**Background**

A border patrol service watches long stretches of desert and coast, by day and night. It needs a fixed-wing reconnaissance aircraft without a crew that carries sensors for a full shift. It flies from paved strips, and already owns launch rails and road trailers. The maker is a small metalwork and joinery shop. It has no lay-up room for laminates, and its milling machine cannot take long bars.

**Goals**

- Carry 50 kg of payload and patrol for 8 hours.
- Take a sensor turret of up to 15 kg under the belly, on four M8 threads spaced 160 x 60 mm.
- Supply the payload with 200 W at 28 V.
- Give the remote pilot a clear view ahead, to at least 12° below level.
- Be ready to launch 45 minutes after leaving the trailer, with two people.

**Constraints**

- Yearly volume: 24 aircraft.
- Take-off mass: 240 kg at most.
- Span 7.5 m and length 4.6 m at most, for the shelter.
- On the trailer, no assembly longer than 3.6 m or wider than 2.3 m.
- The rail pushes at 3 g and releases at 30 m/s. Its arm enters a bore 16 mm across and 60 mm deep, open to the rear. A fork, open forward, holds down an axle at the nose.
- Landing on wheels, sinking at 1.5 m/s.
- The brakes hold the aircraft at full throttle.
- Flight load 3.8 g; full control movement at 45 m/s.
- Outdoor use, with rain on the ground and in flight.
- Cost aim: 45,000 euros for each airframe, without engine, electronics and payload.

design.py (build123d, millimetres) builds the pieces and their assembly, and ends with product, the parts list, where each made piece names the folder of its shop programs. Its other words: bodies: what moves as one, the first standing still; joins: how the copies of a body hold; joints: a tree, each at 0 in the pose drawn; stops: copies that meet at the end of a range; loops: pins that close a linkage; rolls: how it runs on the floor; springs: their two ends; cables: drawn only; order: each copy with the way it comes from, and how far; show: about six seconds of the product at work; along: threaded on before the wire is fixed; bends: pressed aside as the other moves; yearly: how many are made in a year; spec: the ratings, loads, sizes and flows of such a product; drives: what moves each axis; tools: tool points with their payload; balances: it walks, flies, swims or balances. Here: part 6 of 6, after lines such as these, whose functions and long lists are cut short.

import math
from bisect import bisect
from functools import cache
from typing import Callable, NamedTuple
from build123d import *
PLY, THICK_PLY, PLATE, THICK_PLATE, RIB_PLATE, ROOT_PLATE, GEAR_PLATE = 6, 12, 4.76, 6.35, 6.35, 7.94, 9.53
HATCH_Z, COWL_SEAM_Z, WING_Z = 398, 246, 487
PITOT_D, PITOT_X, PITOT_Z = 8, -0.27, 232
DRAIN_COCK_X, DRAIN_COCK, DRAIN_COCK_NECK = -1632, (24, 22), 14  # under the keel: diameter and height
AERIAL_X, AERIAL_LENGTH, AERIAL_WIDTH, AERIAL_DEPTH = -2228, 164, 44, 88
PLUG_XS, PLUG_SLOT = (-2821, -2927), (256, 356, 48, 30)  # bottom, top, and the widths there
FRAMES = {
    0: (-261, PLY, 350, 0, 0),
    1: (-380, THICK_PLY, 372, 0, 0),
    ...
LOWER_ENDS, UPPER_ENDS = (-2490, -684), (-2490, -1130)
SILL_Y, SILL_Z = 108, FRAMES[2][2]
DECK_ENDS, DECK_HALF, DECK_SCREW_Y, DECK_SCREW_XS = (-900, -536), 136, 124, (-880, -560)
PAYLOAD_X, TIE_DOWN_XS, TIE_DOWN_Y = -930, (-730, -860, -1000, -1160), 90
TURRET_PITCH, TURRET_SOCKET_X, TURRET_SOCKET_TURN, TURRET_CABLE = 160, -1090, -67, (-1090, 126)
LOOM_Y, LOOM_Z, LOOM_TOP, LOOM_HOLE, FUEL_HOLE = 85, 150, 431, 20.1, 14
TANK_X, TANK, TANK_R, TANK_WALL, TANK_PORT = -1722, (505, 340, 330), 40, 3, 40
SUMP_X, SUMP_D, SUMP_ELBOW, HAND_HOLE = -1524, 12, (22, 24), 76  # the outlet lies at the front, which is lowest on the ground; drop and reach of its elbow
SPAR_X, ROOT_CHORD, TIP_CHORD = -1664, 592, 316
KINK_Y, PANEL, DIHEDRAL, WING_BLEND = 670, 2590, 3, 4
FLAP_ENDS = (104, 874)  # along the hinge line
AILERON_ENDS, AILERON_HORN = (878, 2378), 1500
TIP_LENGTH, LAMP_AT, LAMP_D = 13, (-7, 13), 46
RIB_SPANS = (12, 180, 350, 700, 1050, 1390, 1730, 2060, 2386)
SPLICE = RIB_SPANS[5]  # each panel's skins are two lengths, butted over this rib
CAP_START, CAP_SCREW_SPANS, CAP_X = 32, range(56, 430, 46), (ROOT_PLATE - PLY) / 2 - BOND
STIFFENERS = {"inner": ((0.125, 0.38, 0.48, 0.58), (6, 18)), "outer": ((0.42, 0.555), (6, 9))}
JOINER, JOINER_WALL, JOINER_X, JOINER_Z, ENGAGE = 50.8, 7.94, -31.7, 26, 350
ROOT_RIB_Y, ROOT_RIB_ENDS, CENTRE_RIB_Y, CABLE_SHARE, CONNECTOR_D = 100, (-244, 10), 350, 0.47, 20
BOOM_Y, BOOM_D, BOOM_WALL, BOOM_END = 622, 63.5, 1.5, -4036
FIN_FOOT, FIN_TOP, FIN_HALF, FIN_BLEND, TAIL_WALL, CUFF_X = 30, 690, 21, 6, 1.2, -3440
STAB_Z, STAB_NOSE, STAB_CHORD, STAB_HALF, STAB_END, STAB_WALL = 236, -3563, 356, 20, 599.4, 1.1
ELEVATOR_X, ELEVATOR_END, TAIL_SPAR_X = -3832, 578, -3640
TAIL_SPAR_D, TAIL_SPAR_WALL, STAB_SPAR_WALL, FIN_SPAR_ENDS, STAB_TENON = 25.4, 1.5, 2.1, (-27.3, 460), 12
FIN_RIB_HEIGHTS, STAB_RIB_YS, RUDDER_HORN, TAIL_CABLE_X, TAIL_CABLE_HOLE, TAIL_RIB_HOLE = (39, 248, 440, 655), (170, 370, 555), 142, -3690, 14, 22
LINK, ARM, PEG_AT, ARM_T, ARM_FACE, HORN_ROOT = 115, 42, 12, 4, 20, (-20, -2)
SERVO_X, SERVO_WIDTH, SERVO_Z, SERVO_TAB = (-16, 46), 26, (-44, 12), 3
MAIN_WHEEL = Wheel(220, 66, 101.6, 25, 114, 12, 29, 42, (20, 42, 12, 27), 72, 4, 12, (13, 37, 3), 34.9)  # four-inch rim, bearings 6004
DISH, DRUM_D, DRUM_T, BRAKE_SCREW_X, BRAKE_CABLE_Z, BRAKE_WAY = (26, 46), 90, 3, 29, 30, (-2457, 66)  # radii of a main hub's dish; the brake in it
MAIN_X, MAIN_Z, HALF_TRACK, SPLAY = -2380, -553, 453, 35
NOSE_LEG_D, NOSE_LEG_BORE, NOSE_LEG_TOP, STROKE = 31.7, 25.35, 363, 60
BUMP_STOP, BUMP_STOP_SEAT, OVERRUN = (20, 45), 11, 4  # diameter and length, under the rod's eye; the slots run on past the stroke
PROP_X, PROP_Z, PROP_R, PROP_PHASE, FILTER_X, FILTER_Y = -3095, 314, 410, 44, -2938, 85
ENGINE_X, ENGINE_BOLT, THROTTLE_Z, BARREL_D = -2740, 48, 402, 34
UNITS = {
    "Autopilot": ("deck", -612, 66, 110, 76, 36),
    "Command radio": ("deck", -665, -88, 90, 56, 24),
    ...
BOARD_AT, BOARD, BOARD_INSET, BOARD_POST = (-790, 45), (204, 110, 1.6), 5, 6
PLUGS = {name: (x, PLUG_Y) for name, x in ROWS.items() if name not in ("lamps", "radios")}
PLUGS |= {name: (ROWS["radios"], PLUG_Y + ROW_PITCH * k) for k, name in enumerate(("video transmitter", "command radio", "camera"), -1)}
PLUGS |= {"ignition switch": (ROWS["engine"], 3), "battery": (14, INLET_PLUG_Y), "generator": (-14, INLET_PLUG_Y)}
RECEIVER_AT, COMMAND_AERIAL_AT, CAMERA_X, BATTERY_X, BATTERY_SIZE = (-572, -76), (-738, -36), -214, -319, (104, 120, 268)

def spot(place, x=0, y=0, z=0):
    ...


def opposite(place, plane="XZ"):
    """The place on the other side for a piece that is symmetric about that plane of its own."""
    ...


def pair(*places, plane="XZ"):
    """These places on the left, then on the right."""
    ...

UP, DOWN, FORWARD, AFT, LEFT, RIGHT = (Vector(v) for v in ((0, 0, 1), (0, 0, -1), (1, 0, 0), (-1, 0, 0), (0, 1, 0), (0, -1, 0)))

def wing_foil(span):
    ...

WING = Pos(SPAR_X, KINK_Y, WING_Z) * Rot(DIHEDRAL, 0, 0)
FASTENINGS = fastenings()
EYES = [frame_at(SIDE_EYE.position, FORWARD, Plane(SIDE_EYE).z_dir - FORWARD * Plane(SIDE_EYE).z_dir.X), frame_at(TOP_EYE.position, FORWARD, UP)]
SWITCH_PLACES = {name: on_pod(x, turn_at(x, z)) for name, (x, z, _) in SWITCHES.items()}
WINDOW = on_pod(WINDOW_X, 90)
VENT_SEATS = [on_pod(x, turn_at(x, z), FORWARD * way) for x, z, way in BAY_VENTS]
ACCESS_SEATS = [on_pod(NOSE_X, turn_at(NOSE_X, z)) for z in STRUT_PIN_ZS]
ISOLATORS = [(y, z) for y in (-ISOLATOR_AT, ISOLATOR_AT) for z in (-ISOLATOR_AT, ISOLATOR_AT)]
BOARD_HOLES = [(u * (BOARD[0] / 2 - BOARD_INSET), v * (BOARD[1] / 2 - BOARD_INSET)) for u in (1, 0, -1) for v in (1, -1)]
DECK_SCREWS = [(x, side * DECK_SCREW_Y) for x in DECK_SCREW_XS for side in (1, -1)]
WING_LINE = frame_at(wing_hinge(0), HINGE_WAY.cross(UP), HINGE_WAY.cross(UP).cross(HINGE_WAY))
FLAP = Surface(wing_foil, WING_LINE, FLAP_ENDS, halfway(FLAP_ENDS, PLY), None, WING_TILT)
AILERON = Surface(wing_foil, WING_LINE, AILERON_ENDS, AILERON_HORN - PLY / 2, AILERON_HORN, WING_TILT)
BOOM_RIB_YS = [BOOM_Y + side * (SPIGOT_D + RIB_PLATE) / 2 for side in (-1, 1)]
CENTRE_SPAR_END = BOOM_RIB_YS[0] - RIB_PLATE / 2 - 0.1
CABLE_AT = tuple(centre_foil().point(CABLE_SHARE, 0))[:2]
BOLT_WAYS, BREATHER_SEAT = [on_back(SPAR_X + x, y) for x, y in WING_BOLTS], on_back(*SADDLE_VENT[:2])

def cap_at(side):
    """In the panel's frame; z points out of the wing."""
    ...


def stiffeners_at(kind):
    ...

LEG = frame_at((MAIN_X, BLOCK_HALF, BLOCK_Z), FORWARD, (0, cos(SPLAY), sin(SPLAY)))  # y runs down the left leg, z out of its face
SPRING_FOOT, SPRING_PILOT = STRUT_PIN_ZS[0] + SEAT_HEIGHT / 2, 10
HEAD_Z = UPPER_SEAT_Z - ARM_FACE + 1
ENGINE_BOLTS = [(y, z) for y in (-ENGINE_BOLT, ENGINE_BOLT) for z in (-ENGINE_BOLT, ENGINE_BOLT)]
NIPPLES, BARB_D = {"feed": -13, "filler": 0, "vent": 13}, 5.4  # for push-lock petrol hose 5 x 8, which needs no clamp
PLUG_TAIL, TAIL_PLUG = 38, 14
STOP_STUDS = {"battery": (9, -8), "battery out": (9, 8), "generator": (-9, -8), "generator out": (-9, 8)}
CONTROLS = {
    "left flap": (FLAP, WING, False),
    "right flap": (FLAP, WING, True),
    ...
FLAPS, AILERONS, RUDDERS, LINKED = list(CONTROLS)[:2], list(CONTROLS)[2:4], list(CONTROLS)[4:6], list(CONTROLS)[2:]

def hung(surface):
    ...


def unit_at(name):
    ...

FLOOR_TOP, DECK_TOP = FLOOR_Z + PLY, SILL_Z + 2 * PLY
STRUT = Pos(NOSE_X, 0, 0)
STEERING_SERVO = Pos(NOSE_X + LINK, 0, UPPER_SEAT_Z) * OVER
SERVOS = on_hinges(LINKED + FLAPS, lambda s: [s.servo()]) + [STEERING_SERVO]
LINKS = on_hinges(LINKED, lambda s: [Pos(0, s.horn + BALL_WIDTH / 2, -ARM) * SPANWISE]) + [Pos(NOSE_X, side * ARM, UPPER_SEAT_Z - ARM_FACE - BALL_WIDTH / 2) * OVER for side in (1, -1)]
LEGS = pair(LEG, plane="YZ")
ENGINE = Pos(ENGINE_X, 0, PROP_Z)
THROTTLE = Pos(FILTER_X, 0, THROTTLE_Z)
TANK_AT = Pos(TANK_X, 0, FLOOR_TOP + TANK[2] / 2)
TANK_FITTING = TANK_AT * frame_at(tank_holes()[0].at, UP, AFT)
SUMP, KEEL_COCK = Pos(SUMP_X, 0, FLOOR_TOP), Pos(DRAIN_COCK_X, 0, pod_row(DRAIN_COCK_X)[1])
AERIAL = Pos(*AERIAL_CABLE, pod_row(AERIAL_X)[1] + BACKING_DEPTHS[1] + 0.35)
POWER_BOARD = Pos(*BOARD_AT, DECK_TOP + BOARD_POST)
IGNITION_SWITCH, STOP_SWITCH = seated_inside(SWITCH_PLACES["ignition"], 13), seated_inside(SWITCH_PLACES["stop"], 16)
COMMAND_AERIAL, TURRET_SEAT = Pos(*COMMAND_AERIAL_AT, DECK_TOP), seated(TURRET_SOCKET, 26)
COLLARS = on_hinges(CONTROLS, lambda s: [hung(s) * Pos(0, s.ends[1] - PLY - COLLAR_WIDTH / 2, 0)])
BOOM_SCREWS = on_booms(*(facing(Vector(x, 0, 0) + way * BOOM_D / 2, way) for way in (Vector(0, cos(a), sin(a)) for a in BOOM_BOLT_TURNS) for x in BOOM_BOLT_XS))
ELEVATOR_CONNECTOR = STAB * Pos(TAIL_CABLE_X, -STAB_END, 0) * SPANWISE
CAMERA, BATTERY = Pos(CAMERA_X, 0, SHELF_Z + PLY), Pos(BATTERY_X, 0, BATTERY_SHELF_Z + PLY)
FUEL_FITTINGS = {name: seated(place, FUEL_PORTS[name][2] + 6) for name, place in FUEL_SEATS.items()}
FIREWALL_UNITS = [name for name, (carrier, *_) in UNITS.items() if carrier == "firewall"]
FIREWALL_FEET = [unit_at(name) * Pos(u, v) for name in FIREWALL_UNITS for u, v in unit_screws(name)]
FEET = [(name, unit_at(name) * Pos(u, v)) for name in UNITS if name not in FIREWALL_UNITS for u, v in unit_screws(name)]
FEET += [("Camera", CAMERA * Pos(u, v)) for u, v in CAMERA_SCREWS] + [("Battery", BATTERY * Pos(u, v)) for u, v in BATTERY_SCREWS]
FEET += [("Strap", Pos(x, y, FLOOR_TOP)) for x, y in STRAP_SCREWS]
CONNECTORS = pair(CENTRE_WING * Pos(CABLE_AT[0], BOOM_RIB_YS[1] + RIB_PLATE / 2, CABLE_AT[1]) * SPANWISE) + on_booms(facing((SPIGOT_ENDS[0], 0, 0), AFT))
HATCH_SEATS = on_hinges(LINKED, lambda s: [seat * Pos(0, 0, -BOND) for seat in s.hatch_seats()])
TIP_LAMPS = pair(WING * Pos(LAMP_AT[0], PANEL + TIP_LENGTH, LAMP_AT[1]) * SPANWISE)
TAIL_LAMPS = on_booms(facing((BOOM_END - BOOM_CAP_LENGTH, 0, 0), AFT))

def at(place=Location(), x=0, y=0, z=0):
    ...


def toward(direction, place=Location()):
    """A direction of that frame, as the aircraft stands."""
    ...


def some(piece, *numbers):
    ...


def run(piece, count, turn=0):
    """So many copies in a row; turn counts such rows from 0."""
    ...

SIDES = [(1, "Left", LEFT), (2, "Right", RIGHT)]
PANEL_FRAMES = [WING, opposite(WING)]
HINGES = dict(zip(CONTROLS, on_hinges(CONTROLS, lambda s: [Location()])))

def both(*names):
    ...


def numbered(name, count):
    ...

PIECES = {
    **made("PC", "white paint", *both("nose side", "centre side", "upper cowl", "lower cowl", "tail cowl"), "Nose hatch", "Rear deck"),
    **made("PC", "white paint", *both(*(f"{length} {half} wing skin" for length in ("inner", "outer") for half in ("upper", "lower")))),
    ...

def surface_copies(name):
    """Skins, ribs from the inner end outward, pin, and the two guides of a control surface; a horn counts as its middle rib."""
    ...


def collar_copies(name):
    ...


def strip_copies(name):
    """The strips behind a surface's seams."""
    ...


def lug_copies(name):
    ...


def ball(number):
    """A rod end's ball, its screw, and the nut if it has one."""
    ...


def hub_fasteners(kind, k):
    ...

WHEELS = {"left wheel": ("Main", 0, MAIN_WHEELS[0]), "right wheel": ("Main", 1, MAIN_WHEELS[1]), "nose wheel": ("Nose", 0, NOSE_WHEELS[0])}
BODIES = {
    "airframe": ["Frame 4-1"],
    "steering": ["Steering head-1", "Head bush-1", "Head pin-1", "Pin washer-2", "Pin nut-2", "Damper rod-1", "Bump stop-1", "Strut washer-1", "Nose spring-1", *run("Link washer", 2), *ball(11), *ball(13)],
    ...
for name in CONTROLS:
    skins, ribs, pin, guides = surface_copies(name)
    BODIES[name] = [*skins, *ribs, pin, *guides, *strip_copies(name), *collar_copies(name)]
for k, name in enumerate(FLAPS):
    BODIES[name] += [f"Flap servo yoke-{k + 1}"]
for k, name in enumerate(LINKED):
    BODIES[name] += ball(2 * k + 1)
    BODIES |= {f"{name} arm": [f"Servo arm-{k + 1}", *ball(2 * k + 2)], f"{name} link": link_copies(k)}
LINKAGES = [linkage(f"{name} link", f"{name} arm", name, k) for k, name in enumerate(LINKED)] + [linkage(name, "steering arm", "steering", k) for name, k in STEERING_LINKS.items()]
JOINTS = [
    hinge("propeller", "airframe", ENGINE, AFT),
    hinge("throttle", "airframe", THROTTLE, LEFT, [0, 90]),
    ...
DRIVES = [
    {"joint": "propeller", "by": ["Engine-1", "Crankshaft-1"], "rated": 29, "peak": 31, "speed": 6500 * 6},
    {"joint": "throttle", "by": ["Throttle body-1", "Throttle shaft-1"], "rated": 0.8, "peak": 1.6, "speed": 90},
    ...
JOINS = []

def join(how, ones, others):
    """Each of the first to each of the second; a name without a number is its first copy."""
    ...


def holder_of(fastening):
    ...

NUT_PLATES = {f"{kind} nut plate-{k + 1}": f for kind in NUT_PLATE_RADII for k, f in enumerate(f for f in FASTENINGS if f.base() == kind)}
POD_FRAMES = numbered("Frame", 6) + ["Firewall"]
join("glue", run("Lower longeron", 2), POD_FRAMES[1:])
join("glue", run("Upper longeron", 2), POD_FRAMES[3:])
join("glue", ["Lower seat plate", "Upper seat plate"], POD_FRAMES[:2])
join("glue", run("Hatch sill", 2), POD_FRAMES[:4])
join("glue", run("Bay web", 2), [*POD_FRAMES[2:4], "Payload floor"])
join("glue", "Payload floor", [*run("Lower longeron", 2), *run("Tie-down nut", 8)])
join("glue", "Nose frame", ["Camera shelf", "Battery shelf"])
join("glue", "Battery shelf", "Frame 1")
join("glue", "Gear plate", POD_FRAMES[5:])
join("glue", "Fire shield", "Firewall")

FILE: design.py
join("glue", "Vapour shield", "Frame 4")
join("glue", run("Firewall nut", len(FIREWALL_FEET)), "Firewall")
join("press", ["Loom grommet-5", "Hose grommet"], "Firewall")
join("glue", both("nose side"), ["Nose frame", *POD_FRAMES[:4]])
join("glue", both("centre side"), POD_FRAMES[3:])
join("glue", "Left nose side", ["Right nose side", "Left centre side"])
join("glue", "Right centre side", ["Right nose side", "Left centre side"])
join("glue", ["Filler coupling", "Tank vent", *run("Bay vent", 2)], "Left centre side")
join("glue", ["Front keel strip", "Middle keel strip"], both("nose side"))
join("glue", "Rear keel strip", both("centre side"))
join("glue", "Hatch seal", [*both("hatch land"), "Frame 4"])
join("press", run("Access plug", 2), "Left nose side")
join("press", [*run("Bolt way plug", 4), "Breather"], "Upper centre skin")
join("glue", "Nose window", both("nose side"))
join("glue", "Pitot tube", "Left nose side")
join("glue", "Aerial fairing", both("centre side"))
join("glue", ["Aerial", "Drain cock"], "Rear keel strip")
join("glue", ["Satellite receiver", "Command aerial"], "Avionics deck")
join("glue", "Turret socket", "Left nose side")
join("glue", run("Tank chock", 4), "Tank floor")
join("glue", run("Board nut", len(BOARD_HOLES)), "Avionics deck")
BOARDS = {"Camera": "Camera shelf", "Battery": "Battery shelf", "Strap": "Tank floor", "Fuel pump": "Rear floor", "Fuel valve": "Frame 5"}
for k, board in enumerate([BOARDS.get(name, "Avionics deck") for name, _ in FEET] + [f"Hatch sill-{1 + (y < 0)}" for _, y in DECK_SCREWS]):
    join("glue", f"Blind nut-{k + 1}", board)
join("press", ["Tank fitting", "Hand hole plug", "Sump outlet"], "Fuel tank")  # its own screw or nut swells each in its port
join("press", "Lower strut bush", "Lower seat plate")
join("press", "Upper strut bush", "Upper seat plate")
join("press", "Head bush", "Steering head")
join("weld", "Nose leg", "Nose fork")
join("weld", ["Mount plate", "Engine plate"], run("Mount tube", 4))
join("press", run("Engine isolator", 8), "Mount plate")
join("glue", "Propeller blade-1", some("Propeller blade", 2, 3))
join("glue", "Propeller blade-2", "Propeller blade-3")
join("press", run("Plug cap", 4), "Engine")
join("glue", ["Wing joiner", "Lower centre skin"], run("Root rib", 2) + run("Centre rib", 2) + run("Boom rib", 4))
join("glue", "Upper centre skin", run("Centre rib", 2) + run("Boom rib", 4))
join("glue", "Upper centre skin", "Lower centre skin")
join("glue", ["Upper centre skin", "Lower centre skin"], run("Centre nose strip", 2) + run("Centre edge strip", 2))
join("glue", ["Upper stabilizer skin", "Lower stabilizer skin", *run("Stabilizer rib", 6)], "Stabilizer nose strip")
join("glue", "Upper stabilizer skin", "Lower stabilizer skin")
join("glue", "Centre rear spar", run("Root rib", 2) + run("Centre rib", 2) + some("Longeron sleeve", 5, 6))
join("glue", ["Stabilizer spar", "Stabilizer rear spar", "Upper stabilizer skin", "Lower stabilizer skin"], run("Stabilizer rib", 6))
join("weld", "Stabilizer spar", run("Stabilizer end plate", 2))
join("glue", "Stabilizer rear spar", run("Stabilizer end plate", 2))
join("glue", "Elevator plug", "Stabilizer end plate-2")
join("glue", "Elevator socket", "Cable fin skin")
join("glue", "Stabilizer rear spar", ["Upper stabilizer skin", "Lower stabilizer skin"])
for plate, fastening in NUT_PLATES.items():
    join("glue", plate, holder_of(fastening))
for k in range(6):
    kind, n = ("Main", k + 1) if k < 4 else ("Nose", k - 3)
    join("press", [f"{kind} bearing outer ring-{n}", f"{kind} tyre-{(n + 1) // 2}"], f"{kind} hub half-{n}")
for n, side, _ in SIDES:
    ribs = [f"{rib}-{n}" for rib in numbered("Wing rib", 9)]
    inner_skins, outer_skins = ([f"{side} {length} {half} wing skin" for half in ("upper", "lower")] for length in ("inner", "outer"))
    fin_ribs, fin_skins = [f"{rib}-{n}" for rib in numbered("Fin rib", 4)], [f"Plain fin skin-{n}", ("Slotted fin skin", "Cable fin skin")[n - 1]]
    join("glue", some("Wing nut block", n, n + 2), f"Upper longeron-{n}")
    join("glue", f"{side} nose side", [f"Hatch sill-{n}", f"Nose blister-{n}", f"{side} hatch land"])
    join("glue", f"{side} lower cowl", f"Cowl blister-{n}")
    join("glue", f"{side} upper cowl", f"{side} tail cowl")
    join("glue", f"{side} cowl strip", [f"{side} upper cowl", f"{side} tail cowl"])
    join("glue", f"Lower longeron-{n}", run("Longeron sleeve", 2, n - 1) + run("Longeron sleeve", 2, n + 2))
    join("glue", f"Bay web-{n}", [f"Upper longeron-{n}", f"Hatch sill-{n}"])
    join("glue", f"Tank strap-{n}", f"Strap pad-{n}")
    join("press", f"Loom grommet-{2 * n - 1}", f"Root rib-{n}")
    join("press", f"Loom grommet-{2 * n}", f"Boom rib-{2 * n - 1}")
    join("glue", f"Boom spigot-{n}", [f"Boom nut ring-{n}", f"Connector disc-{n}"])
    join("glue", f"Plug disc-{n}", [f"Boom-{n}", f"Cable plug-{n + 2}"])
    join("glue", f"Cable plug-{n}", ribs[0])
    join("glue", f"Boom rib-{2 * n}", [f"Cable socket-{n}", f"Wing dowel-{n}"])
    join("glue", f"Connector disc-{n}", f"Cable socket-{n + 2}")
    join("glue", f"Wing spar-{n}", [*ribs[3:], *run("Spar cap", 2, n - 1)])
    join("glue", f"Spar doubler-{n}", [f"Wing spar-{n}", *run("Spar cap", 2, n - 1), f"Spar root plate-{n}"])
    join("glue", f"Spar root plate-{n}", [*run("Spar cap", 2, n - 1), f"Socket yoke-{n}", f"Nose rib-{n}"])
    join("glue", f"{side} joiner socket", [*ribs[:3], f"Spar root plate-{n}", f"Socket yoke-{n}"])
    join("glue", run("Inner skin stiffener", 4, n - 1), [inner_skins[0], *ribs[3:6]])
    join("glue", run("Outer skin stiffener", 2, n - 1), [outer_skins[0], ribs[6]])
    join("glue", run("Spar cap", 2, n - 1), ribs[3:])
    for k, cap in enumerate(run("Spar cap", 2, n - 1)):
        join("glue", run("Spar stringer", 2, 2 * n - 2 + k), [cap, f"Wing spar-{n}"])
        join("glue", cap, [inner_skins[k], outer_skins[k]])
    join("glue", f"Nose dowel-{n}", [*ribs[3:], *inner_skins, *outer_skins])
    join("glue", inner_skins, [*ribs[:6], f"Nose rib-{n}", f"Wing rear spar-{n}", f"Flap servo plate-{n}"])
    join("glue", outer_skins, [*ribs[5:], f"Wing rear spar-{n}", f"{side} wing tip"])
    for halves in (inner_skins, outer_skins, fin_skins):
        join("glue", *halves)
    join("glue", f"Wing rear spar-{n}", [*ribs[1:8], f"Flap servo plate-{n}"])
    join("glue", f"{side} wing tip", f"Wing tip lamp-{n}")
    join("glue", f"Boom-{n}", [f"Boom liner-{n}", f"Fin socket-{n}", f"Fin spar-{n}", f"Boom cap-{n}", *fin_skins])
    join("glue", f"Boom cap-{n}", f"Tail lamp-{n}")
    join("press", f"Boom grommet-{n}", f"Boom-{n}")
    join("glue", f"Fin spar-{n}", [f"Fin socket-{n}", *fin_ribs[:3], *run("Front sleeve", 4, n - 1)])
    join("glue", fin_skins, [*fin_ribs, f"Fin rear spar-{n}", f"Fin nose dowel-{n}", f"Fin cap-{n}", f"Rear sleeve-{n}"])
REAR_SPARS = dict(zip(CONTROLS, [*run("Wing rear spar", 2) * 2, *run("Fin rear spar", 2), "Stabilizer rear spar-1"]))
SERVO_PLATES = dict(zip(CONTROLS, [*run("Flap servo plate", 2), *run("Aileron servo plate", 2), *run("Rudder servo plate", 2), "Elevator servo plate-1"]))
# Round each linked servo: the plain skin, the skin with the hatch, and the hatch
SERVO_BAYS = {f"{side.lower()} aileron": (f"{side} outer upper wing skin", f"{side} outer lower wing skin", f"{side} aileron hatch") for _, side, _ in SIDES}
SERVO_BAYS |= {"left rudder": ("Plain fin skin-1", "Slotted fin skin", "Rudder hatch-1"), "right rudder": ("Plain fin skin-2", "Cable fin skin", "Rudder hatch-2")}
SERVO_BAYS |= {"elevator": ("Upper stabilizer skin", "Lower stabilizer skin", "Elevator hatch")}
for k, name in enumerate(CONTROLS):
    skins, ribs, _, guides = surface_copies(name)
    join("glue", skins, ribs + strip_copies(name))
    join("glue", guides[0], ribs[1:3])
    join("glue", guides[1], ribs[3:5])
    join("glue", collar_copies(name)[0], ribs[5])
    join("glue", *skins)
    for lug, (y, _) in zip(lug_copies(name), CONTROLS[name][0].lugs()):
        inner = [f"{name.split()[0].title()} inner {half} wing skin" for half in ("upper", "lower")]
        join("glue", lug, [REAR_SPARS[name], *(inner if name in FLAPS + AILERONS and y < SPLICE else SERVO_BAYS[name][:2])])
    for lug, bush in zip(lug_copies(name), run("Hinge bush", 3, k)):
        join("press", bush, lug)
    if name in LINKED:
        join("glue", SERVO_PLATES[name], [REAR_SPARS[name], *SERVO_BAYS[name][:2]])
        join("glue", run("Hatch nut plate", 4, LINKED.index(name)), SERVO_BAYS[name][1])


# ---- Order of assembly
def put(copies, direction=None, travel=60, place=Location()):
    """These come from that direction of the frame."""
    names = [n if n[0] == "@" or n.rpartition("-")[2].isdigit() else f"{n}-1" for n in ([copies] if isinstance(copies, str) else copies)]
    return {"put": names, **({"from": toward(direction, place), "travel": travel} if direction else {})}


def put_along(copy, *moves, place=Location()):
    """The moves lead from its place outward."""
    return {"put": [copy], "path": [toward(move, place) for move in moves]}


def group(name, *steps):
    return {"group": name, "steps": list(steps)}


def wheel_steps(name):
    kind, k, place = WHEELS[name]
    outer, inner, braked = 2 * k + 1, 2 * k + 2, kind == "Main"
    bearing = lambda n: [f"{kind} bearing inner ring-{n}", f"{kind} bearing outer ring-{n}"]
    bolts, nuts = hub_fasteners(kind, k)
    spacer = [put(f"Wheel brake-{k + 1}", UP, 30, place), put(run("Brake screw with thread lock", 2, k), DOWN, 25, place)] if braked else [put("Nose axle spacer", UP, 20, place)]
    return [
        group(
            name,
            put(f"{kind} hub half-{inner}"),
            put(bearing(inner), DOWN, 30, place),
            put(f"{kind} hub pilot-{k + 1}", UP, 30, place),
            put(f"{kind} distance tube-{k + 1}", UP, 40, place),
            put(f"{kind} tyre-{k + 1}", UP, 70, place),
            put(f"{kind} hub half-{outer}", UP, 50, place),
            put(bearing(outer), UP, 30, place),
            *[put(f"Brake drum-{k + 1}", DOWN, 30, place)] * braked,
            put(bolts, DOWN, 70, place),
            put(nuts, UP, 25, place),
        ),
        *spacer,
        put(f"@{name}", UP, 90, place),
        put(f"{kind} axle-{k + 1}", UP, 120, place),
        put(f"{kind} axle washer-{k + 1}", DOWN, 25, place),
        put(f"{kind} axle nut-{k + 1}", DOWN, 25, place),
    ]


def link_steps(k):
    end = lambda n: [f"Rod end-{n}", f"Rod end ball-{n}"]
    (_, rear_screw, *rear_nut), (_, front_screw, front_nut) = ball(2 * k + 1), ball(2 * k + 2)
    return [
        group(
            f"link {k + 1}",
            put(f"Link rod-{k + 1}"),
            *(put(part, way, 25, LINKS[k]) for n, way in ((2 * k + 1, AFT), (2 * k + 2, FORWARD)) for part in (f"Jam nut-{n}", end(n))),
        ),
        put(f"@link {k + 1}", UP, 12, LINKS[k]),
        put([rear_screw, front_screw], UP, 24, LINKS[k]),
        put([*rear_nut, front_nut], DOWN, 14, LINKS[k]) if rear_nut else put_along(front_nut, UP * 9, Vector(0, LINKS[k].position.Y, 0)),
    ]


def servo_steps(k, case, arm, way=UP, travel=60):
    return [put([case, arm], way, travel, SERVOS[k]), put(run("Servo screw with thread lock", 4, k), way, 15, SERVOS[k])]


def hatch_skin_steps(name):
    """The skin takes its nut plates from inside, then goes on."""
    k = LINKED.index(name)
    plates = [put(f"Hatch nut plate-{n + 1}", DOWN, 12, HATCH_SEATS[n]) for n in range(4 * k, 4 * k + 4)]
    return [group(f"{name} skin", put(SERVO_BAYS[name][1]), *plates), put(f"@{name} skin", DOWN, 70, HINGES[name])]


def hatch_steps(name):
    k = LINKED.index(name)
    return [put(SERVO_BAYS[name][2], DOWN, 50, HINGES[name]), *(put(f"Hatch screw-{n + 1}", UP, 12, HATCH_SEATS[n]) for n in range(4 * k, 4 * k + 4))]


def spar_steps(title, *names):
    """A rear spar takes its bushed lugs and its servo from the front."""
    steps = [put(REAR_SPARS[names[0]])]
    for name in names:
        k, (surface, _, mirror_image) = list(CONTROLS).index(name), CONTROLS[name]
        for lug, bush, (_, way) in zip(lug_copies(name), run("Hinge bush", 3, k), surface.lugs()):
            steps += [put(lug, FORWARD, 45, HINGES[name]), put(bush, LEFT * (-way if mirror_image else way), 10, HINGES[name])]
    k = LINKED.index(names[-1])
    steps += [put(SERVO_PLATES[name], DOWN, 90, SERVOS[len(LINKED) + FLAPS.index(name)]) for name in names if name in FLAPS]
    return group(title, *steps, put(SERVO_PLATES[names[-1]], FORWARD, 10, HINGES[names[-1]]), *servo_steps(k, f"Servo-{k + 1}", f"Servo arm-{k + 1}"))


def surface_steps(name):
    """The surface is bonded aside, and goes on from behind."""
    skins, ribs, _, guides = surface_copies(name)
    place = HINGES[name]
    upper, lower = skins[::-1] if CONTROLS[name][2] else skins
    inside = [put(part, UP, 70, place * hung(CONTROLS[name][0])) for part in (ribs, guides, strip_copies(name), collar_copies(name)[0], upper)]
    return [group(name, put(lower), *inside), put(f"@{name}", AFT, 60, place)]


def pin_steps(name, travel):
    """With its collar's screw undone, the pin can be drawn again the same way."""
    surface, _, mirror_image = CONTROLS[name]
    way = RIGHT if mirror_image != (surface is FLAP) else LEFT
    return [put(surface_copies(name)[2], way, travel, HINGES[name]), put(collar_copies(name)[1], UP, 40, COLLARS[list(CONTROLS).index(name)])]


def nut_plate_steps(holder):
    return [put(plate, DOWN, 12, f.place) for plate, f in NUT_PLATES.items() if holder_of(f) == f"{holder}-1"]


def cover_screw_steps(*covers):
    return [put(f"Cover screw-{k + 1}", UP, 12, f.place) for k, f in enumerate(FASTENINGS) if f.cover in covers]


def unit_steps(*names, place=Location()):
    """The blind nuts go in from below, then the units and their screws from above."""
    numbers = [k + 1 for k, (name, _) in enumerate(FEET) if name in names]
    straps = [step for n in (1, 2) for step in (group(f"strap {n}", put(f"Tank strap-{n}"), put(f"Strap pad-{n}", DOWN, 20)), put(f"@strap {n}", UP, 350))]
    units = straps if "Strap" in names else [put(list(names), UP, 280, place)]
    return [put(some("Blind nut", *numbers), DOWN, 12, place), *units, put(some("Unit screw with thread lock", *numbers), UP, 20, place)]


def deck_steps():
    """The avionics deck is fitted out on the bench, and goes in as a whole."""
    fitted = group(
        "avionics",
        put("Avionics deck"),
        put(run("Board nut", len(BOARD_HOLES)), DOWN, 12),
        *unit_steps("Autopilot", "Command radio", "Video transmitter"),
        put(["Satellite receiver", "Command aerial"], UP, 20),
        put(run("Board spacer", len(BOARD_HOLES)), UP, 20),
        put("Power board", UP, 20),
        put(run("Board screw with thread lock", len(BOARD_HOLES)), UP, 25),
    )
    return [put(run("Blind nut", len(FEET) + 4)[-4:], DOWN, 12), fitted, put("@avionics", UP, 60), put(run("Deck screw with thread lock", 4), UP, 20)]


def skeleton_steps():
    along = lambda number: FRAMES[number][0] - LOWER_ENDS[0] + 20
    sleeves = ((0, AFT, 170), (-1, AFT, 80), (5, FORWARD, 340), (6, FORWARD, 180))
    return [
        put("Lower seat plate"),
        put("Lower strut bush", UP, 20),
        group("nose leg", put("Nose fork"), put("Nose leg", UP, 20), *wheel_steps("nose wheel")),
        put("@nose leg", DOWN, 330),
        put("Spring seat", UP, 310),
        put(["Damper", "Damper rod", "Bump stop"], UP, 310),
        put("Seat pin", LEFT, 70),
        *(put(f"Pin {piece}-1", RIGHT, 15) for piece in ("washer", "nut")),
        put("Nose spring", UP, 290),
        group("steering head", put("Steering head"), put("Head bush", DOWN, 40)),
        put("@steering head", UP, 80),
        group("steering plate", put("Upper seat plate"), put("Upper strut bush", DOWN, 15), *servo_steps(7, "Steering servo", "Steering servo arm")),
        put("@steering plate", UP, 55),
        put("Strut washer", UP, 30),
        put("Head pin", LEFT, 70),
        *(put(f"Pin {piece}-2", RIGHT, 15) for piece in ("washer", "nut")),
        put(run("Link washer", 2), DOWN, 10),
        *link_steps(5),
        *link_steps(6),
        put("Frame 1", FORWARD, 20),
        put("Frame 2", AFT, 20),
        *(group(f"longeron {n}", put(f"Lower longeron-{n}"), *(put(f"Longeron sleeve-{2 * n + k}", way, travel) for k, way, travel in sleeves)) for n in (1, 2)),
        *(put(f"@longeron {n}", AFT, 30) for n in (1, 2)),
        put("Frame 3", AFT, along(3)),
        put(run("Eye block", 2), FORWARD, 20),
        put(run("Eye block washer", 4), AFT, 10),
        put(run("Eye block screw with thread lock", 4), AFT, 30),
        group("payload bay", put("Payload floor"), *(put(f"Bay web-{n}", out, 20) for n, _, out in SIDES)),
        put("@payload bay", AFT, 520),
        put(run("Tie-down nut", 8), DOWN, 12),
        put(run("Turret post washer", 4), UP, 10),
        put(run("Turret post screw with thread lock", 4), UP, 60),
        put("Frame 4", AFT, along(4)),
        put("Vapour shield", AFT, along(4)),
        put("Tank floor", UP, 30),
        put(run("Tank chock", 4), UP, 20),
        put(run("Floor screw", 8), UP, 20),
        group("tank", put("Fuel tank"), put("Tank fitting", AFT, 25), put("Sump outlet", DOWN, 15), put("Hand hole plug", UP, 20)),
        put("@tank", UP, 450),
        *unit_steps("Strap"),
        put("Frame 5", AFT, along(5)),
        put("Rear floor", UP, 30),
        put(run("Floor screw", 4, 2), UP, 20),
        *unit_steps("Fuel pump"),
        *unit_steps("Fuel valve", place=unit_at("Fuel valve")),
        put("Frame 6", AFT, along(6)),
        put("Gear plate", AFT, 20),
        put("Firewall", AFT, along(7)),
        put(run("Firewall nut", len(FIREWALL_FEET)), FORWARD, 12),
        *(group(f"upper longeron {n}", put(f"Upper longeron-{n}"), put(f"Wing nut block-{n}", FORWARD, 600), put(f"Wing nut block-{n + 2}", AFT, 640)) for n in (1, 2)),
        *(put(f"@upper longeron {n}", AFT, UPPER_ENDS[1] - UPPER_ENDS[0] + 20) for n in (1, 2)),
        put("Fire shield", AFT, 20),
        put(["Loom grommet-5", "Hose grommet"], AFT, 15),
        put(FIREWALL_UNITS, AFT, 30),
        put(run("Firewall screw with thread lock", len(FIREWALL_FEET)), AFT, 25),
        put("Rear eye block", AFT, 20),
        put(run("Rear eye washer", 2), FORWARD, 40),
        put(run("Rear eye screw with thread lock", 2), FORWARD, 40),
        put(run("Isolator washer", 4), FORWARD, 20),
        put(run("Isolator bolt", 4), FORWARD, 75),
        put(run("Isolator washer", 4, 1), AFT, 60),
        *(put(piece, FORWARD, 20) for piece in ("Battery shelf", "Nose frame", "Camera shelf")),
        *unit_steps("Camera", "Battery"),
        put(run("Hatch sill", 2), UP, 20),
        *deck_steps(),
    ]


def shell_steps():
    steps = []
    for n, side, out in SIDES:
        nose, centre = f"{side} nose side", f"{side} centre side"
        fittings = [put("Rear keel strip", UP, 20), put("Aerial", UP, 75), put("Filler coupling", UP, 30, FUEL_FITTINGS["filler"]), put("Tank vent", UP, 30, FUEL_FITTINGS["vent"])]
        fittings += [put(f"Bay vent-{k + 1}", UP, 15, seat) for k, seat in enumerate(VENT_SEATS)]
        switches = [put(["Front keel strip", "Middle keel strip"], UP, 20), put("Turret socket", UP, 25, TURRET_SEAT)]
        switches += [put(f"Access plug-{k + 1}", UP, 15, seat) for k, seat in enumerate(ACCESS_SEATS)]
        for name, place in SWITCH_PLACES.items():
            switches += [put(f"{name.title()} switch", DOWN, 30, place), put(f"{name.title()} switch nut", UP, 30, place)]
        steps += [
            group(nose.lower(), put(nose), put(f"{side} hatch land", -out, 20), *nut_plate_steps(f"{side} hatch land"), put(f"Nose blister-{n}", out, 20), *switches * (n == 1)),
            put(f"@{nose.lower()}", out, 200),
            group(centre.lower(), put(centre), *nut_plate_steps(centre), *fittings * (n == 1)),
            put(f"@{centre.lower()}", out, 240),
            put(f"Side lifting eye-{n}", UP, 30, pair(EYES[0])[n - 1]),
        ]
    return steps + [put(run("Turret post", 4), DOWN, 50), put("Nose window", UP, 20, WINDOW), put("Pitot tube", FORWARD, 50), put("Aerial fairing", DOWN, 90), put("Drain cock", DOWN, 30), put("Hatch seal", UP, 20)]


def main_gear_steps():
    steps = [put("Gear block")]
    for k, (leg, wheel) in enumerate(zip(LEGS, WHEELS)):
        steps += [put(f"Main leg-{k + 1}", UP, 20, leg), put(f"Leg plate-{k + 1}", UP, 20, leg), put(run("Leg screw with thread lock", 4, k), UP, 45, leg)]
        steps += [put(f"Axle bracket-{k + 1}", UP, 20, leg), put(run("Bracket screw with thread lock", 4, k), UP, 30, leg), *wheel_steps(wheel)]
    return [group("main gear", *steps, put(run("Bolt spacer", 4, 1), UP, 20)), put("@main gear", DOWN, 60), put(run("Gear bolt with thread lock", 4), UP, 100)]


def engine_steps():
    steps = [
        group(
            "engine",
            put("Mount plate"),
            put(run("Mount tube", 4), AFT, 20),
            put("Engine plate", AFT, 20),
            put(run("Engine isolator", 4), FORWARD, 20),
            put(run("Engine isolator", 4, 1), AFT, 20),
            put(["Engine", "Crankshaft", "Generator", "Cooling shroud", "Cooling fan", *run("Silencer", 2), *run("Silencer shield", 2)], AFT, 80),
            *(put_along(f"Mount screw with thread lock-{k + 1}", FORWARD * 25, Vector(0, y, z) * 2) for k, (y, z) in enumerate(ENGINE_BOLTS)),
            *(put(run("Plug cap", 2, n - 1), out, 30) for n, _, out in SIDES),
            put(["Throttle body", "Throttle shaft"], UP, 30),
            put(run("Throttle screw with thread lock", 2), UP, 60),
        ),
        put("@engine", AFT, 60),
        *(put_along(copy, AFT * 25, Vector(0, y, z)) for four in (run("Isolator washer", 4, 2), run("Isolator nut", 4)) for copy, (y, z) in zip(four, ISOLATORS)),
    ]
    for n, side, out in SIDES[::-1]:
        upper, tail, lower, strip = (f"{side} {name}" for name in ("upper cowl", "tail cowl", "lower cowl", "cowl strip"))
        steps += [
            group(upper.lower(), put(upper), put(tail, DOWN, 20), put(strip, -out, 20), *nut_plate_steps(upper), *nut_plate_steps(tail), *nut_plate_steps(strip)),
            put(f"@{upper.lower()}", out, 230),
            group(lower.lower(), put(lower), put(f"Cowl blister-{n}", out, 20)),
            put(f"@{lower.lower()}", out, 230),
        ]
    steps += cover_screw_steps("upper cowl", "lower cowl", "tail cowl")
    propeller = group(
        "propeller",
        put("Crush plate-1"),
        *(put(blade, AFT, 50) for blade in run("Propeller blade", 3)),
        put("Crush plate-2", AFT, 20),
        put(run("Blade bolt", 6), AFT, 75),
        put(run("Blade nut", 6), FORWARD, 20),
    )
    return steps + [put(run("Air filter", 2), UP, 60), propeller, put("@propeller", AFT, 40), put(run("Propeller bolt with thread lock", 6), AFT, 75)]


def centre_steps():
    reach = lambda y: KINK_Y + ENGAGE - y + 20
    steps = [put("Wing joiner")]
    for n, _, out in SIDES:
        steps += [put(f"{piece}-{n}", out, reach(y)) for piece, y in (("Root rib", ROOT_RIB_Y), ("Centre rib", CENTRE_RIB_Y))]
    steps += [group("rear spar", put("Centre rear spar"), *(put(f"Longeron sleeve-{n + 4}", out, CENTRE_SPAR_END) for n, _, out in SIDES)), put("@rear spar", LEFT, 2 * CENTRE_SPAR_END)]
    for n, _, out in SIDES:
        steps += [
            group(
                f"spigot {n}",
                put(f"Boom spigot-{n}"),
                put(f"Boom nut ring-{n}", AFT, 210),
                *(put(sleeve, FORWARD, 160) for sleeve in run("Spigot sleeve", 3, n - 1)[::-1]),
                put(f"Boom rib-{2 * n - 1}", -out, 20),
                put(f"Boom rib-{2 * n}", out, 20),
                put(run("Spigot bolt", 3, n - 1), out, 90),
                put(run("Spigot nut", 3, n - 1), -out, 20),
            ),
            put(f"@spigot {n}", out, reach(BOOM_RIB_YS[0])),
            put(run("Loom grommet", 2, n - 1), -out, 15),
            *(put(piece, AFT, 20) for piece in (f"Connector disc-{n}", f"Cable socket-{n + 2}")),
            put([f"Cable socket-{n}", f"Wing dowel-{n}"], out, 25),
        ]
    steps += [put(run("Centre nose strip", 2), FORWARD, 20), put("Lower centre skin", DOWN, 80), put(run("Centre edge strip", 2), UP, 20), put("Upper centre skin", UP, 100)]
    return [
        put(run("Bolt spacer", 4), UP, 50),
        group("centre section", *steps),
        put("@centre section", UP, 120),
        put(run("Front wing bolt with thread lock", 2) + run("Rear wing bolt with thread lock", 2), UP, 140),
        *(put(f"Bolt way plug-{k + 1}", UP, 15, seat) for k, seat in enumerate(BOLT_WAYS)),
        put("Breather", UP, 15, BREATHER_SEAT),
        put("Rear deck", UP, 60),
        *cover_screw_steps("rear deck"),
        put("Lifting eye", UP, 40),
    ]


def tail_steps():
    steps = []
    for n, side, out in SIDES:
        rudder, title = RUDDERS[n - 1], f"{side.lower()} boom"
        steps += [
            group(
                title,
                put(f"Boom-{n}"),
                group(f"boom plug {n}", put(f"Plug disc-{n}"), put(f"Cable plug-{n + 2}", FORWARD, 30)),
                put(f"@boom plug {n}", FORWARD, 250),
                put(f"Boom liner-{n}", FORWARD, 220),
                put(f"Fin socket-{n}", AFT, 440),
                put(f"Boom grommet-{n}", UP, 12),
                put(f"Fin spar-{n}", UP, 70),
                *(put(f"Fin rib {k + 1}-{n}", UP, FIN_SPAR_ENDS[1] + 20 - height) for k, height in enumerate(FIN_RIB_HEIGHTS[:3])),
                spar_steps(f"{rudder} spar", rudder),
                put(f"@{rudder} spar", AFT, 220),
                put(f"Fin rib 4-{n}", UP, 20),
                put(f"Plain fin skin-{n}", RIGHT, 50),
                put(f"Fin nose dowel-{n}", LEFT, 30),
                *hatch_skin_steps(rudder),
                put([*run("Front sleeve", 2, 2 * n - 2), f"Rear sleeve-{n}", *["Elevator socket"] * (n == 2)], -out, 50),
                put(run("Front sleeve", 2, 2 * n - 1), out, 30),
                *surface_steps(rudder),
                put(f"Fin cap-{n}", UP, 20),
                *pin_steps(rudder, FIN_TOP),
                *hatch_steps(rudder),
                *link_steps(LINKED.index(rudder)),
                put(f"Boom cap-{n}", AFT, 25),
                put(f"Tail lamp-{n}", AFT, 20),
            ),
        ]
    stabilizer = group(
        "stabilizer",
        put("Stabilizer spar"),
        *(put(rib, out, STAB_END + 20 - y) for n, _, out in SIDES for rib, y in zip(run("Stabilizer rib", 3, n - 1), STAB_RIB_YS)),
        *(put(f"Stabilizer end plate-{n}", out, 20) for n, _, out in SIDES),
        spar_steps("elevator spar", "elevator"),
        put("@elevator spar", AFT, 220),
        put("Elevator plug", RIGHT, 20),
        put("Stabilizer nose strip", FORWARD, 20),
        *hatch_skin_steps("elevator"),
        put("Upper stabilizer skin", UP, 40),
        *surface_steps("elevator"),
        *pin_steps("elevator", 2 * STAB_END),
        *hatch_steps("elevator"),
        *link_steps(LINKED.index("elevator")),
    )
    screws = [put([*run("Front stabilizer screw", 2, n - 1), f"Rear stabilizer screw-{n}"], out, 70) for n, _, out in SIDES]
    screws += [put(run("Stabilizer nut", 3, n - 1), -out, 10) for n, _, out in SIDES]
    tail = group("tail", put("@stabilizer"), *(put(f"@{side.lower()} boom", out, 30) for _, side, out in SIDES), *screws)
    return steps + [stabilizer, tail, put("@tail", AFT, 250), *(put(f"Boom screw with thread lock-{k + 1}", UP, 15, place) for k, place in enumerate(BOOM_SCREWS))]


def wing_steps(n, side, out):
    panel, flap, aileron, title = PANEL_FRAMES[n - 1], FLAPS[n - 1], AILERONS[n - 1], f"{side.lower()} wing"
    rib = lambda *numbers: [f"Wing rib {k}-{n}" for k in numbers]
    caps = pair(WING * cap_at(1), WING * cap_at(-1))
    stiffeners = [(f"{kind.title()} skin stiffener-{len(shares) * (n - 1) + k + 1}", place) for kind, (shares, _) in STIFFENERS.items() for k, place in enumerate(stiffeners_at(kind))]
    return [
        group(
            title,
            put(f"Wing spar-{n}"),
            put(rib(4, 5, 6, 7, 8, 9), UP, 90, panel),
            put(run("Spar stringer", 2, 2 * n - 2), UP, 20, panel),
            put(run("Spar stringer", 2, 2 * n - 1), DOWN, 20, panel),
            put(f"Spar doubler-{n}", AFT, 30),
            put(f"Spar root plate-{n}", FORWARD, 30),
            put(f"{side} joiner socket", AFT, 30),
            put(run("Socket bolt", 2, n - 1), AFT, 90),
            put(run("Socket nut", 2, n - 1), FORWARD, 20),
            put(f"Socket yoke-{n}", -out, 30),
            put(f"Spar cap-{2 * n - 1}", UP, 20, panel),
            put(f"Spar cap-{2 * n}", DOWN, 20, panel),
            *(put(run("Spar cap screw with thread lock", len(CAP_SCREW_SPANS), 2 * n - 2 + k), UP, 20, caps[2 * n - 2 + k]) for k in (0, 1)),
            put(f"Nose rib-{n}", FORWARD, 30),
            put(rib(1), -out, 30),
            put(rib(2, 3), AFT, 70, panel),
            put(f"Cable plug-{n}", -out, 30),
            put(f"Nose dowel-{n}", FORWARD, 30, panel),
            spar_steps(f"{title} spar", flap, aileron),
            put(f"@{title} spar", AFT, 300, panel),
            *(put(copy, RIGHT if n == 1 else LEFT, 30, WING * place if n == 1 else opposite(WING * place)) for copy, place in stiffeners),
            put(f"{side} inner lower wing skin", DOWN, 70, panel),
            *hatch_skin_steps(aileron),
            *surface_steps(flap),
            *pin_steps(flap, FLAP_ENDS[1] + 30),
            *surface_steps(aileron),
            *pin_steps(aileron, PANEL - AILERON_ENDS[0] + 30),
            *(put(f"{side} {length} upper wing skin", UP, 80, panel) for length in ("inner", "outer")),
            *link_steps(n - 1),
            *hatch_steps(aileron),
            *servo_steps(4 + n, f"Flap servo-{n}", f"Flap servo yoke-{n}", DOWN, 130),
            put(f"{side} wing tip", out, 25, panel),
            put(f"Wing tip lamp-{n}", out, 20, panel),
        ),
        put(f"@{title}", out, ENGAGE + 20),
        put(f"Wing lock screw with thread lock-{n}", DOWN, 50),
    ]


ORDER = [
    *skeleton_steps(),
    *shell_steps(),
    *main_gear_steps(),
    *engine_steps(),
    *centre_steps(),
    *tail_steps(),
    *(step for side in SIDES for step in wing_steps(*side)),
    put("Nose hatch", UP, 60),
    *cover_screw_steps("nose hatch"),
]


# ---- Cables and hoses
# Rail            source                                    peak    feeds
# 28 V bus        generator 25 A and battery 40 A, each     35 A    the twelve fuses of the power board
#                 through one pole of the stop switch
# each wing       its own fuse, 5 A                         4.8 A   flap and aileron servo, of 1.5 A rated and 2.4 A peak
# each boom       its own fuse, 3 A                         2.4 A   rudder servo
# elevator        fuse 3 A                                  2.4 A   elevator servo, on its own core through the right boom
# steering        fuse 3 A                                  2.4 A   steering servo
# brakes          fuse 5 A                                  3 A     both wheel brakes
# lamps           fuse 2 A                                  0.4 A   four lamps, on a core of their own in each loom
# autopilot       fuse 2 A                                  0.4 A   autopilot and satellite receiver
# radios          fuse 3 A                                  1.2 A   command radio, video transmitter, camera
# engine          fuse 5 A, then the ignition switch        3.2 A   engine controller, and from it ignition, speed pickup, throttle, pump and fuel valve
# payload         fuse 10 A                                 8 A     the turret's socket
# Servos and brakes have their own drivers on the autopilot's RS-485 bus. Each loom joins it through two resistors, so that a shorted loom leaves it working.
def cable(d, *corners, finish="black rubber"):
    """Straight runs with round bends between them."""
    corners = [Vector(c) for c in corners]
    runs = [b - a for a, b in zip(corners, corners[1:])]
    points = [(corners[0], runs[0])]
    for k, corner in enumerate(corners[1:-1]):
        bend = min(5 * d, *(r.length * (0.9 if n in (0, len(runs) - 1) else 0.48) for n, r in enumerate(runs[k : k + 2], k)))
        points += [(corner - runs[k].normalized() * bend, runs[k]), (corner + runs[k + 1].normalized() * bend, runs[k + 1])]
    points.append((corners[-1], runs[-1]))
    return {"d": d, "finish": finish, "through": [["airframe", at(Pos(p)), toward(way.normalized())] for p, way in points]}


def from_board(plug, rise=32):
    foot = spot(POWER_BOARD, *PLUGS[plug], BOARD[2] + 0.5)
    return [foot, foot + UP * rise]


def from_unit(name, reach=22):
    _, _, y, _, width, height = UNITS[name]
    return [spot(unit_at(name), 0, (-1 if y > 0 else 1) * (width / 2 + 8 + out), height - 10) for out in (0, reach)]


def aft(place, lane):
    """Along the left bay web in the bundle's place, then through frame 4 and over the tank at y = lane."""
    y, z = 140 - 8 * (place % 4), SILL_Z + PLY + 5 + 8 * (place // 4)
    return [(DECK_ENDS[0] - 10, y - 60, z + 46), (-1020, y, z), (-1260, y, z), (-1390, lane, LOOM_TOP)]


def on_side(side, points):
    return [Vector(x, side * y, z) for x, y, z in points]

def in_wing(span, up=0, share=CABLE_SHARE):
    """A point on the line of the ribs' cable holes, or at another share of the chord."""
    p = wing_foil(span).point(share, 0)
    return spot(WING, p.X, span, p.Y + up)


def looms(side, name):
    x, z = SPAR_X + CABLE_AT[0], WING_Z + CABLE_AT[1]
    wing_plug, boom_plug = (spot(CONNECTORS[k], z=PLUG_TAIL) for k in (0, 2))
    fin = lambda x, y, height: (x, side * BOOM_Y + y, WING_Z + height)
    boom_start, hinge_line = fin(boom_plug.X, 0, 0), WING * WING_LINE
    to_wing = [(x, 8.7, LOOM_TOP), (x, 8.7, z - 3), (x, 600, z - 3), spot(CONNECTORS[0], z=-14)]
    to_boom = lambda x, z: [(x, 2.9, LOOM_TOP), (x, 2.9, z), (x, BOOM_Y - 10, z), (-2000, BOOM_Y - 8, z - 3), (-2090, BOOM_Y - 8, z - 10), (-2240, BOOM_Y - 8, z - 10), spot(CONNECTORS[2], z=-14)]
    found = [
        cable(5, *from_board(f"{name} wing"), *aft(1 - side, side * 8.7), *on_side(side, to_wing)),
        cable(5, *from_board(f"{name} boom"), *aft(4 - side, side * 2.9), *on_side(side, to_boom(x, z + 3))),
        cable(4, *on_side(side, [wing_plug, in_wing(60), spot(hinge_line * FLAP.servo(), SERVO_X[1], 0, -28)])),
        cable(4, *on_side(side, [wing_plug, in_wing(120, -4), in_wing(RIB_SPANS[5] + 12, -4), spot(hinge_line * AILERON.servo(), 20, 0, SERVO_Z[0])])),
        cable(3, *on_side(side, [wing_plug, in_wing(120, -9), in_wing(1408, -9), in_wing(1434, 8, 0.31), in_wing(1520, 8, 0.31), in_wing(1700), in_wing(2420), spot(WING, -10, 2550, LAMP_AT[1]), spot(TIP_LAMPS[0], z=-12)])),
        cable(4, boom_start, fin(-3590, 18, -4), fin(-3672, 18, -4), fin(TAIL_CABLE_X, 3, -12), fin(TAIL_CABLE_X, 3, 48), spot(SERVOS[3 - (side > 0)], 38, 0, SERVO_Z[0])),
        cable(3, boom_start, fin(-3590, -18, 4), fin(-3690, -18, 4), fin(-3780, 0, 0), spot(TAIL_LAMPS[side < 0], z=-12)),
    ]
    up_the_fin = [fin(-3590, -18, -4), fin(-3672, -18, -4), fin(TAIL_CABLE_X, -3, -12), fin(TAIL_CABLE_X, -3, 52), fin(-3670, 0, 85), fin(-3670, 0, 160), fin(TAIL_CABLE_X, -10, 200), fin(TAIL_CABLE_X, -10, STAB_Z)]
    elevator = [
        cable(3, *from_board("elevator"), *aft(6, -15), (x + 60, -15, LOOM_TOP), *on_side(-1, to_boom(x + 5, z))),
        cable(4, boom_start, *up_the_fin, spot(ELEVATOR_CONNECTOR, z=-TAIL_PLUG)),
        cable(4, spot(ELEVATOR_CONNECTOR, z=TAIL_PLUG), spot(SERVOS[4], TAIL_CABLE_X - ELEVATOR_X - LINK, 0, SERVO_Z[0])),
    ]
    return found + elevator * (side < 0)


def to_brake(side):
    """Down through the gear plate and the belly, then along the leg's inner face."""
    lane, (x, y), bracket = side * 3 - 24, BRAKE_WAY, HALF_TRACK - MAIN_WHEEL.stand_off
    down = [(-2330, 60, 150), (-2405, 76, 120), (-2405, 76, 60), (x, y, 50), (x, y, -20), spot(LEG, -74, 112, -3), spot(LEG, -40, 190, -3), spot(LEG, -24, 570, -3)]
    down += [(MAIN_X, bracket - 34, MAIN_Z + BRAKE_CABLE_Z), (MAIN_X, bracket, MAIN_Z + BRAKE_CABLE_Z)]
    return cable(4, *from_board("brakes", 36 + 3 * side), *aft(8 + (side > 0), lane), (-2070, lane, LOOM_TOP), *on_side(side, down))


def to_stop(stud, top):
    """From above the hatch's sill down to a stud of the stop switch."""
    x, y = STOP_STUDS[stud]
    foot = spot(STOP_SWITCH, x, y, -88 - y)
    return [(foot.X, foot.Y, top), foot, spot(STOP_SWITCH, x, y, -40)]


def through_firewall(y, z=LOOM_Z):
    return [(-2420, y, z), (-2560, y, z)]


def to_throttle(side):
    return [(-2600, side * 118, 330), (-2700, side * 110, 432), (-2860, side * 10, THROTTLE_Z), spot(THROTTLE, 34, side * 10)]


def to_turret(shift):
    x, y = TURRET_CABLE
    return [(-1010, 90, 340 + 2 * shift), (x + shift, y, 220), (x + shift, y, 52), spot(TURRET_SEAT, shift, 0, -44), spot(TURRET_SEAT, shift, 0, -14)]


def from_nipple(name, reach):
    """Out of the tank, or into it if reach is negative."""
    return [spot(TANK_FITTING, NIPPLES[name], 0, z) for z in (26 if reach > 0 else -22, reach)]


FUEL_HOSE = {"finish": "#c8a028 plastic"}
PUMP, VALVE = (unit_at(name) * Pos(0, 0, 26) for name in ("Fuel pump", "Fuel valve"))
CABLES = [
    cable(8, spot(BATTERY, 0, 30, BATTERY_SIZE[2] + 8), (BATTERY_X, 30, 420), *to_stop("battery", 420)),
    cable(8, *from_board("battery", 78), *to_stop("battery out", 470)),
    cable(8, *from_board("generator", 66), *to_stop("generator out", 458)),
    cable(8, *to_stop("generator", 446)[::-1], (-880, 116, 446), *aft(4, 50)[1:], (-2090, 50, LOOM_TOP), (-2250, LOOM_Y, 190), *through_firewall(LOOM_Y, LOOM_Z - 4), (-2560, LOOM_Y + 20, 110), (-2506, LOOM_Y + 20, 100), *from_unit("Generator regulator")[::-1]),
    cable(6, *from_unit("Generator regulator", 14), (-2560, 70, 180), (-2680, 62, 235), spot(ENGINE, 36, 30.5, -30.5)),
    cable(5, *from_board("engine"), *aft(1, 28), (-2040, 28, LOOM_TOP), (-2250, LOOM_Y - 10, 180), *through_firewall(LOOM_Y - 3, LOOM_Z + 4), (-2560, LOOM_Y - 3, 195), *from_unit("Engine controller", 25)[::-1]),
    cable(5, *from_unit("Engine controller", 30), (-2600, 60, 185), (-2740, 40, 190), (-2790, 0, 215), spot(ENGINE, -50, 0, -62)),
    cable(4, *from_unit("Engine controller", 16), (-2570, 100, 205), *to_throttle(1)),
    cable(4, *from_unit("Engine controller", 19), (-2560, LOOM_Y + 3, 195), *through_firewall(LOOM_Y + 3, LOOM_Z + 4)[::-1], (-2250, 20, 135), *from_unit("Fuel pump", 40)[::-1]),
    cable(3, *from_unit("Fuel pump", 24), (-2090, -110, 290), *from_unit("Fuel valve", 24)[::-1]),
    *(cable(5, *on_side(side, [(x, 170, PROP_Z - 36), (x, 168, z), (-2756, 150, z), spot(ENGINE, -10, 60, z - PROP_Z + 16)])) for side in (1, -1) for x, z in zip(PLUG_XS, (254, 246))),
    cable(4, *from_board("ignition switch"), (-960, 96, 410), (IGNITION_SWITCH.position.X, 100, 380), spot(IGNITION_SWITCH, z=-70), spot(IGNITION_SWITCH, z=-15)),
    cable(4, *from_board("autopilot", 44), (-700, -14, 430), *from_unit("Autopilot")[::-1]),
    cable(3, *from_board("command radio"), (-690, -20, 415), *from_unit("Command radio", 18)[::-1]),
    cable(3, *from_board("video transmitter"), *from_unit("Video transmitter", 18)[::-1]),
    cable(3, *from_board("camera", 52), (-560, -30, 440), (-350, -20, 408), spot(CAMERA, -22, 0, 66), spot(CAMERA, -22, 0, 42)),
    cable(3, spot(CAMERA, -22, -8, 42), spot(CAMERA, -22, -8, 66), (-350, -28, 408), (-560, -36, 436), (-780, -22, 436), *from_unit("Video transmitter", 18)[::-1]),
    cable(3, *from_unit("Autopilot", 30), *from_unit("Command radio", 24)[::-1]),
    cable(3, *from_unit("Autopilot", 40), (RECEIVER_AT[0] - 12, RECEIVER_AT[1] + 21, DECK_TOP + 8)),
    cable(3, *from_unit("Command radio", 16), spot(COMMAND_AERIAL, 10, 0, 8)),
    cable(3, *from_unit("Video transmitter", 16), (-850, -10, 446), *aft(7, -40), (-2070, -40, LOOM_TOP), (AERIAL_X, 3, 150), (AERIAL_X, 3, 55), spot(AERIAL, z=12)),
    cable(5, *from_board("payload"), (-930, 50, 424), *to_turret(3)),
    cable(3, *from_unit("Video transmitter", 20), (-930, -20, 412), *to_turret(-3)),
    to_brake(1),
    to_brake(-1),
    cable(4, *from_board("steering", 68), (-500, 10, 440), spot(STEERING_SERVO, 20, 0, SERVO_Z[0] - 30), spot(STEERING_SERVO, 20, 0, SERVO_Z[0])),
    *looms(1, "left"),
    *looms(-1, "right"),
    cable(4, (-40, 0, PITOT_Z), (-130, 0, PITOT_Z), (-220, LOOM_Y, PITOT_Z), (-430, LOOM_Y, 245), (-510, 70, DECK_TOP + 18), spot(unit_at("Autopilot"), 55, 15, 18), finish="clear"),
    # Fuel goes in at the coupling; the pump draws it from the tank's floor, and air comes in over a loop that lies above the tank.
    # The valve lies level with the tank's port, and is open only while the pump runs: no hose behind it can siphon the tank.
    cable(8, *from_nipple("filler", 85), spot(FUEL_FITTINGS["filler"], z=-60), spot(FUEL_FITTINGS["filler"], z=-24), **FUEL_HOSE),
    cable(8, *from_nipple("feed", -60), spot(TANK_AT, -170, -60, 20 - TANK[2] / 2), spot(TANK_AT, -110, 0, TANK_WALL + 4 - TANK[2] / 2), **FUEL_HOSE),
    cable(8, *from_nipple("feed", 84), (-2060, -150, 385), spot(VALVE, 70), spot(VALVE, 22), **FUEL_HOSE),
    cable(8, spot(VALVE, -22), spot(VALVE, -110), spot(PUMP, 110), spot(PUMP, 65), **FUEL_HOSE),
    cable(8, spot(PUMP, -65), spot(PUMP, -95), (-2275, -90, 140), *through_firewall(-LOOM_Y), *to_throttle(-1), **FUEL_HOSE),
    cable(8, spot(SUMP, -SUMP_ELBOW[1], 0, -SUMP_ELBOW[0]), (DRAIN_COCK_X, 0, FLOOR_TOP - SUMP_ELBOW[0]), spot(KEEL_COCK, z=22), **FUEL_HOSE),
    cable(8, *from_nipple("vent", -60), spot(TANK_AT, -130, -LOOM_Y, TANK[2] / 2 - TANK_WALL - 4), **FUEL_HOSE),
    cable(8, *from_nipple("vent", 54), (-2028, -LOOM_Y, 452), (-2028, 95, 452), (-2028, 95, 330), spot(FUEL_FITTINGS["vent"], z=-60) + UP * 20, spot(FUEL_FITTINGS["vent"], z=-24), **FUEL_HOSE),
]

product = {
    "name": "Fixed-wing reconnaissance UAV",
    "yearly": 24,
    "balances": True,
    "pieces": PIECES,
    "bodies": BODIES,
    "joins": JOINS,
    "joints": JOINTS,
    "loops": [loop for _, loop in LINKAGES],
    "stops": [{"joint": "nose leg", "at": 0, "between": ["Head pin-1", "Nose leg-1"]}, {"joint": "nose leg", "at": STROKE + OVERRUN, "between": ["Head pin-1", "Nose leg-1"]}],
    "bends": [["Bump stop-1", "Damper-1"]],
    "springs": [{"copy": "Nose spring-1", "from": ["nose leg", at(STRUT, z=SPRING_FOOT)], "to": ["steering", at(STRUT, z=HEAD_Z)]}],
    "rolls": {"along": [1, 0, 0], "wheels": [[name, f"{kind} tyre-{k + 1}"] for name, (kind, k, _) in WHEELS.items()]},
    "drives": DRIVES,
    "tools": [{"on": "Payload floor-1", "at": at(x=PAYLOAD_X, z=FLOOR_TOP), "payload_kg": 50}],
    "cables": CABLES,
    "order": ORDER,
    "show": [
        {"move": {"propeller": 360, "throttle": 20, "left aileron": 20, "right aileron": -20, "left rudder": 25, "right rudder": 25, "steering": 30}, "seconds": 1.2},
        {"move": {"propeller": 900, "left aileron": -20, "right aileron": 20, "left rudder": -25, "right rudder": -25, "steering": -30, "elevator": 25}, "seconds": 1.4},
        {"move": {"propeller": 1440, "left aileron": 0, "right aileron": 0, "left rudder": 0, "right rudder": 0, "steering": 0, "elevator": 0, "left flap": 30, "right flap": 30}, "seconds": 1.2},
        {"move": {"propeller": 3600, "throttle": 90, "elevator": -25, "roll": 1500}, "seconds": 2.4, "steady": True},
    ],
    "spec": {"grams": 110000, "volts": 28, "use": "aircraft, outdoor", "rpm": 6500, "hot": {"Engine-1": 180, "Silencer-1": 300, "Silencer-2": 300}},
}
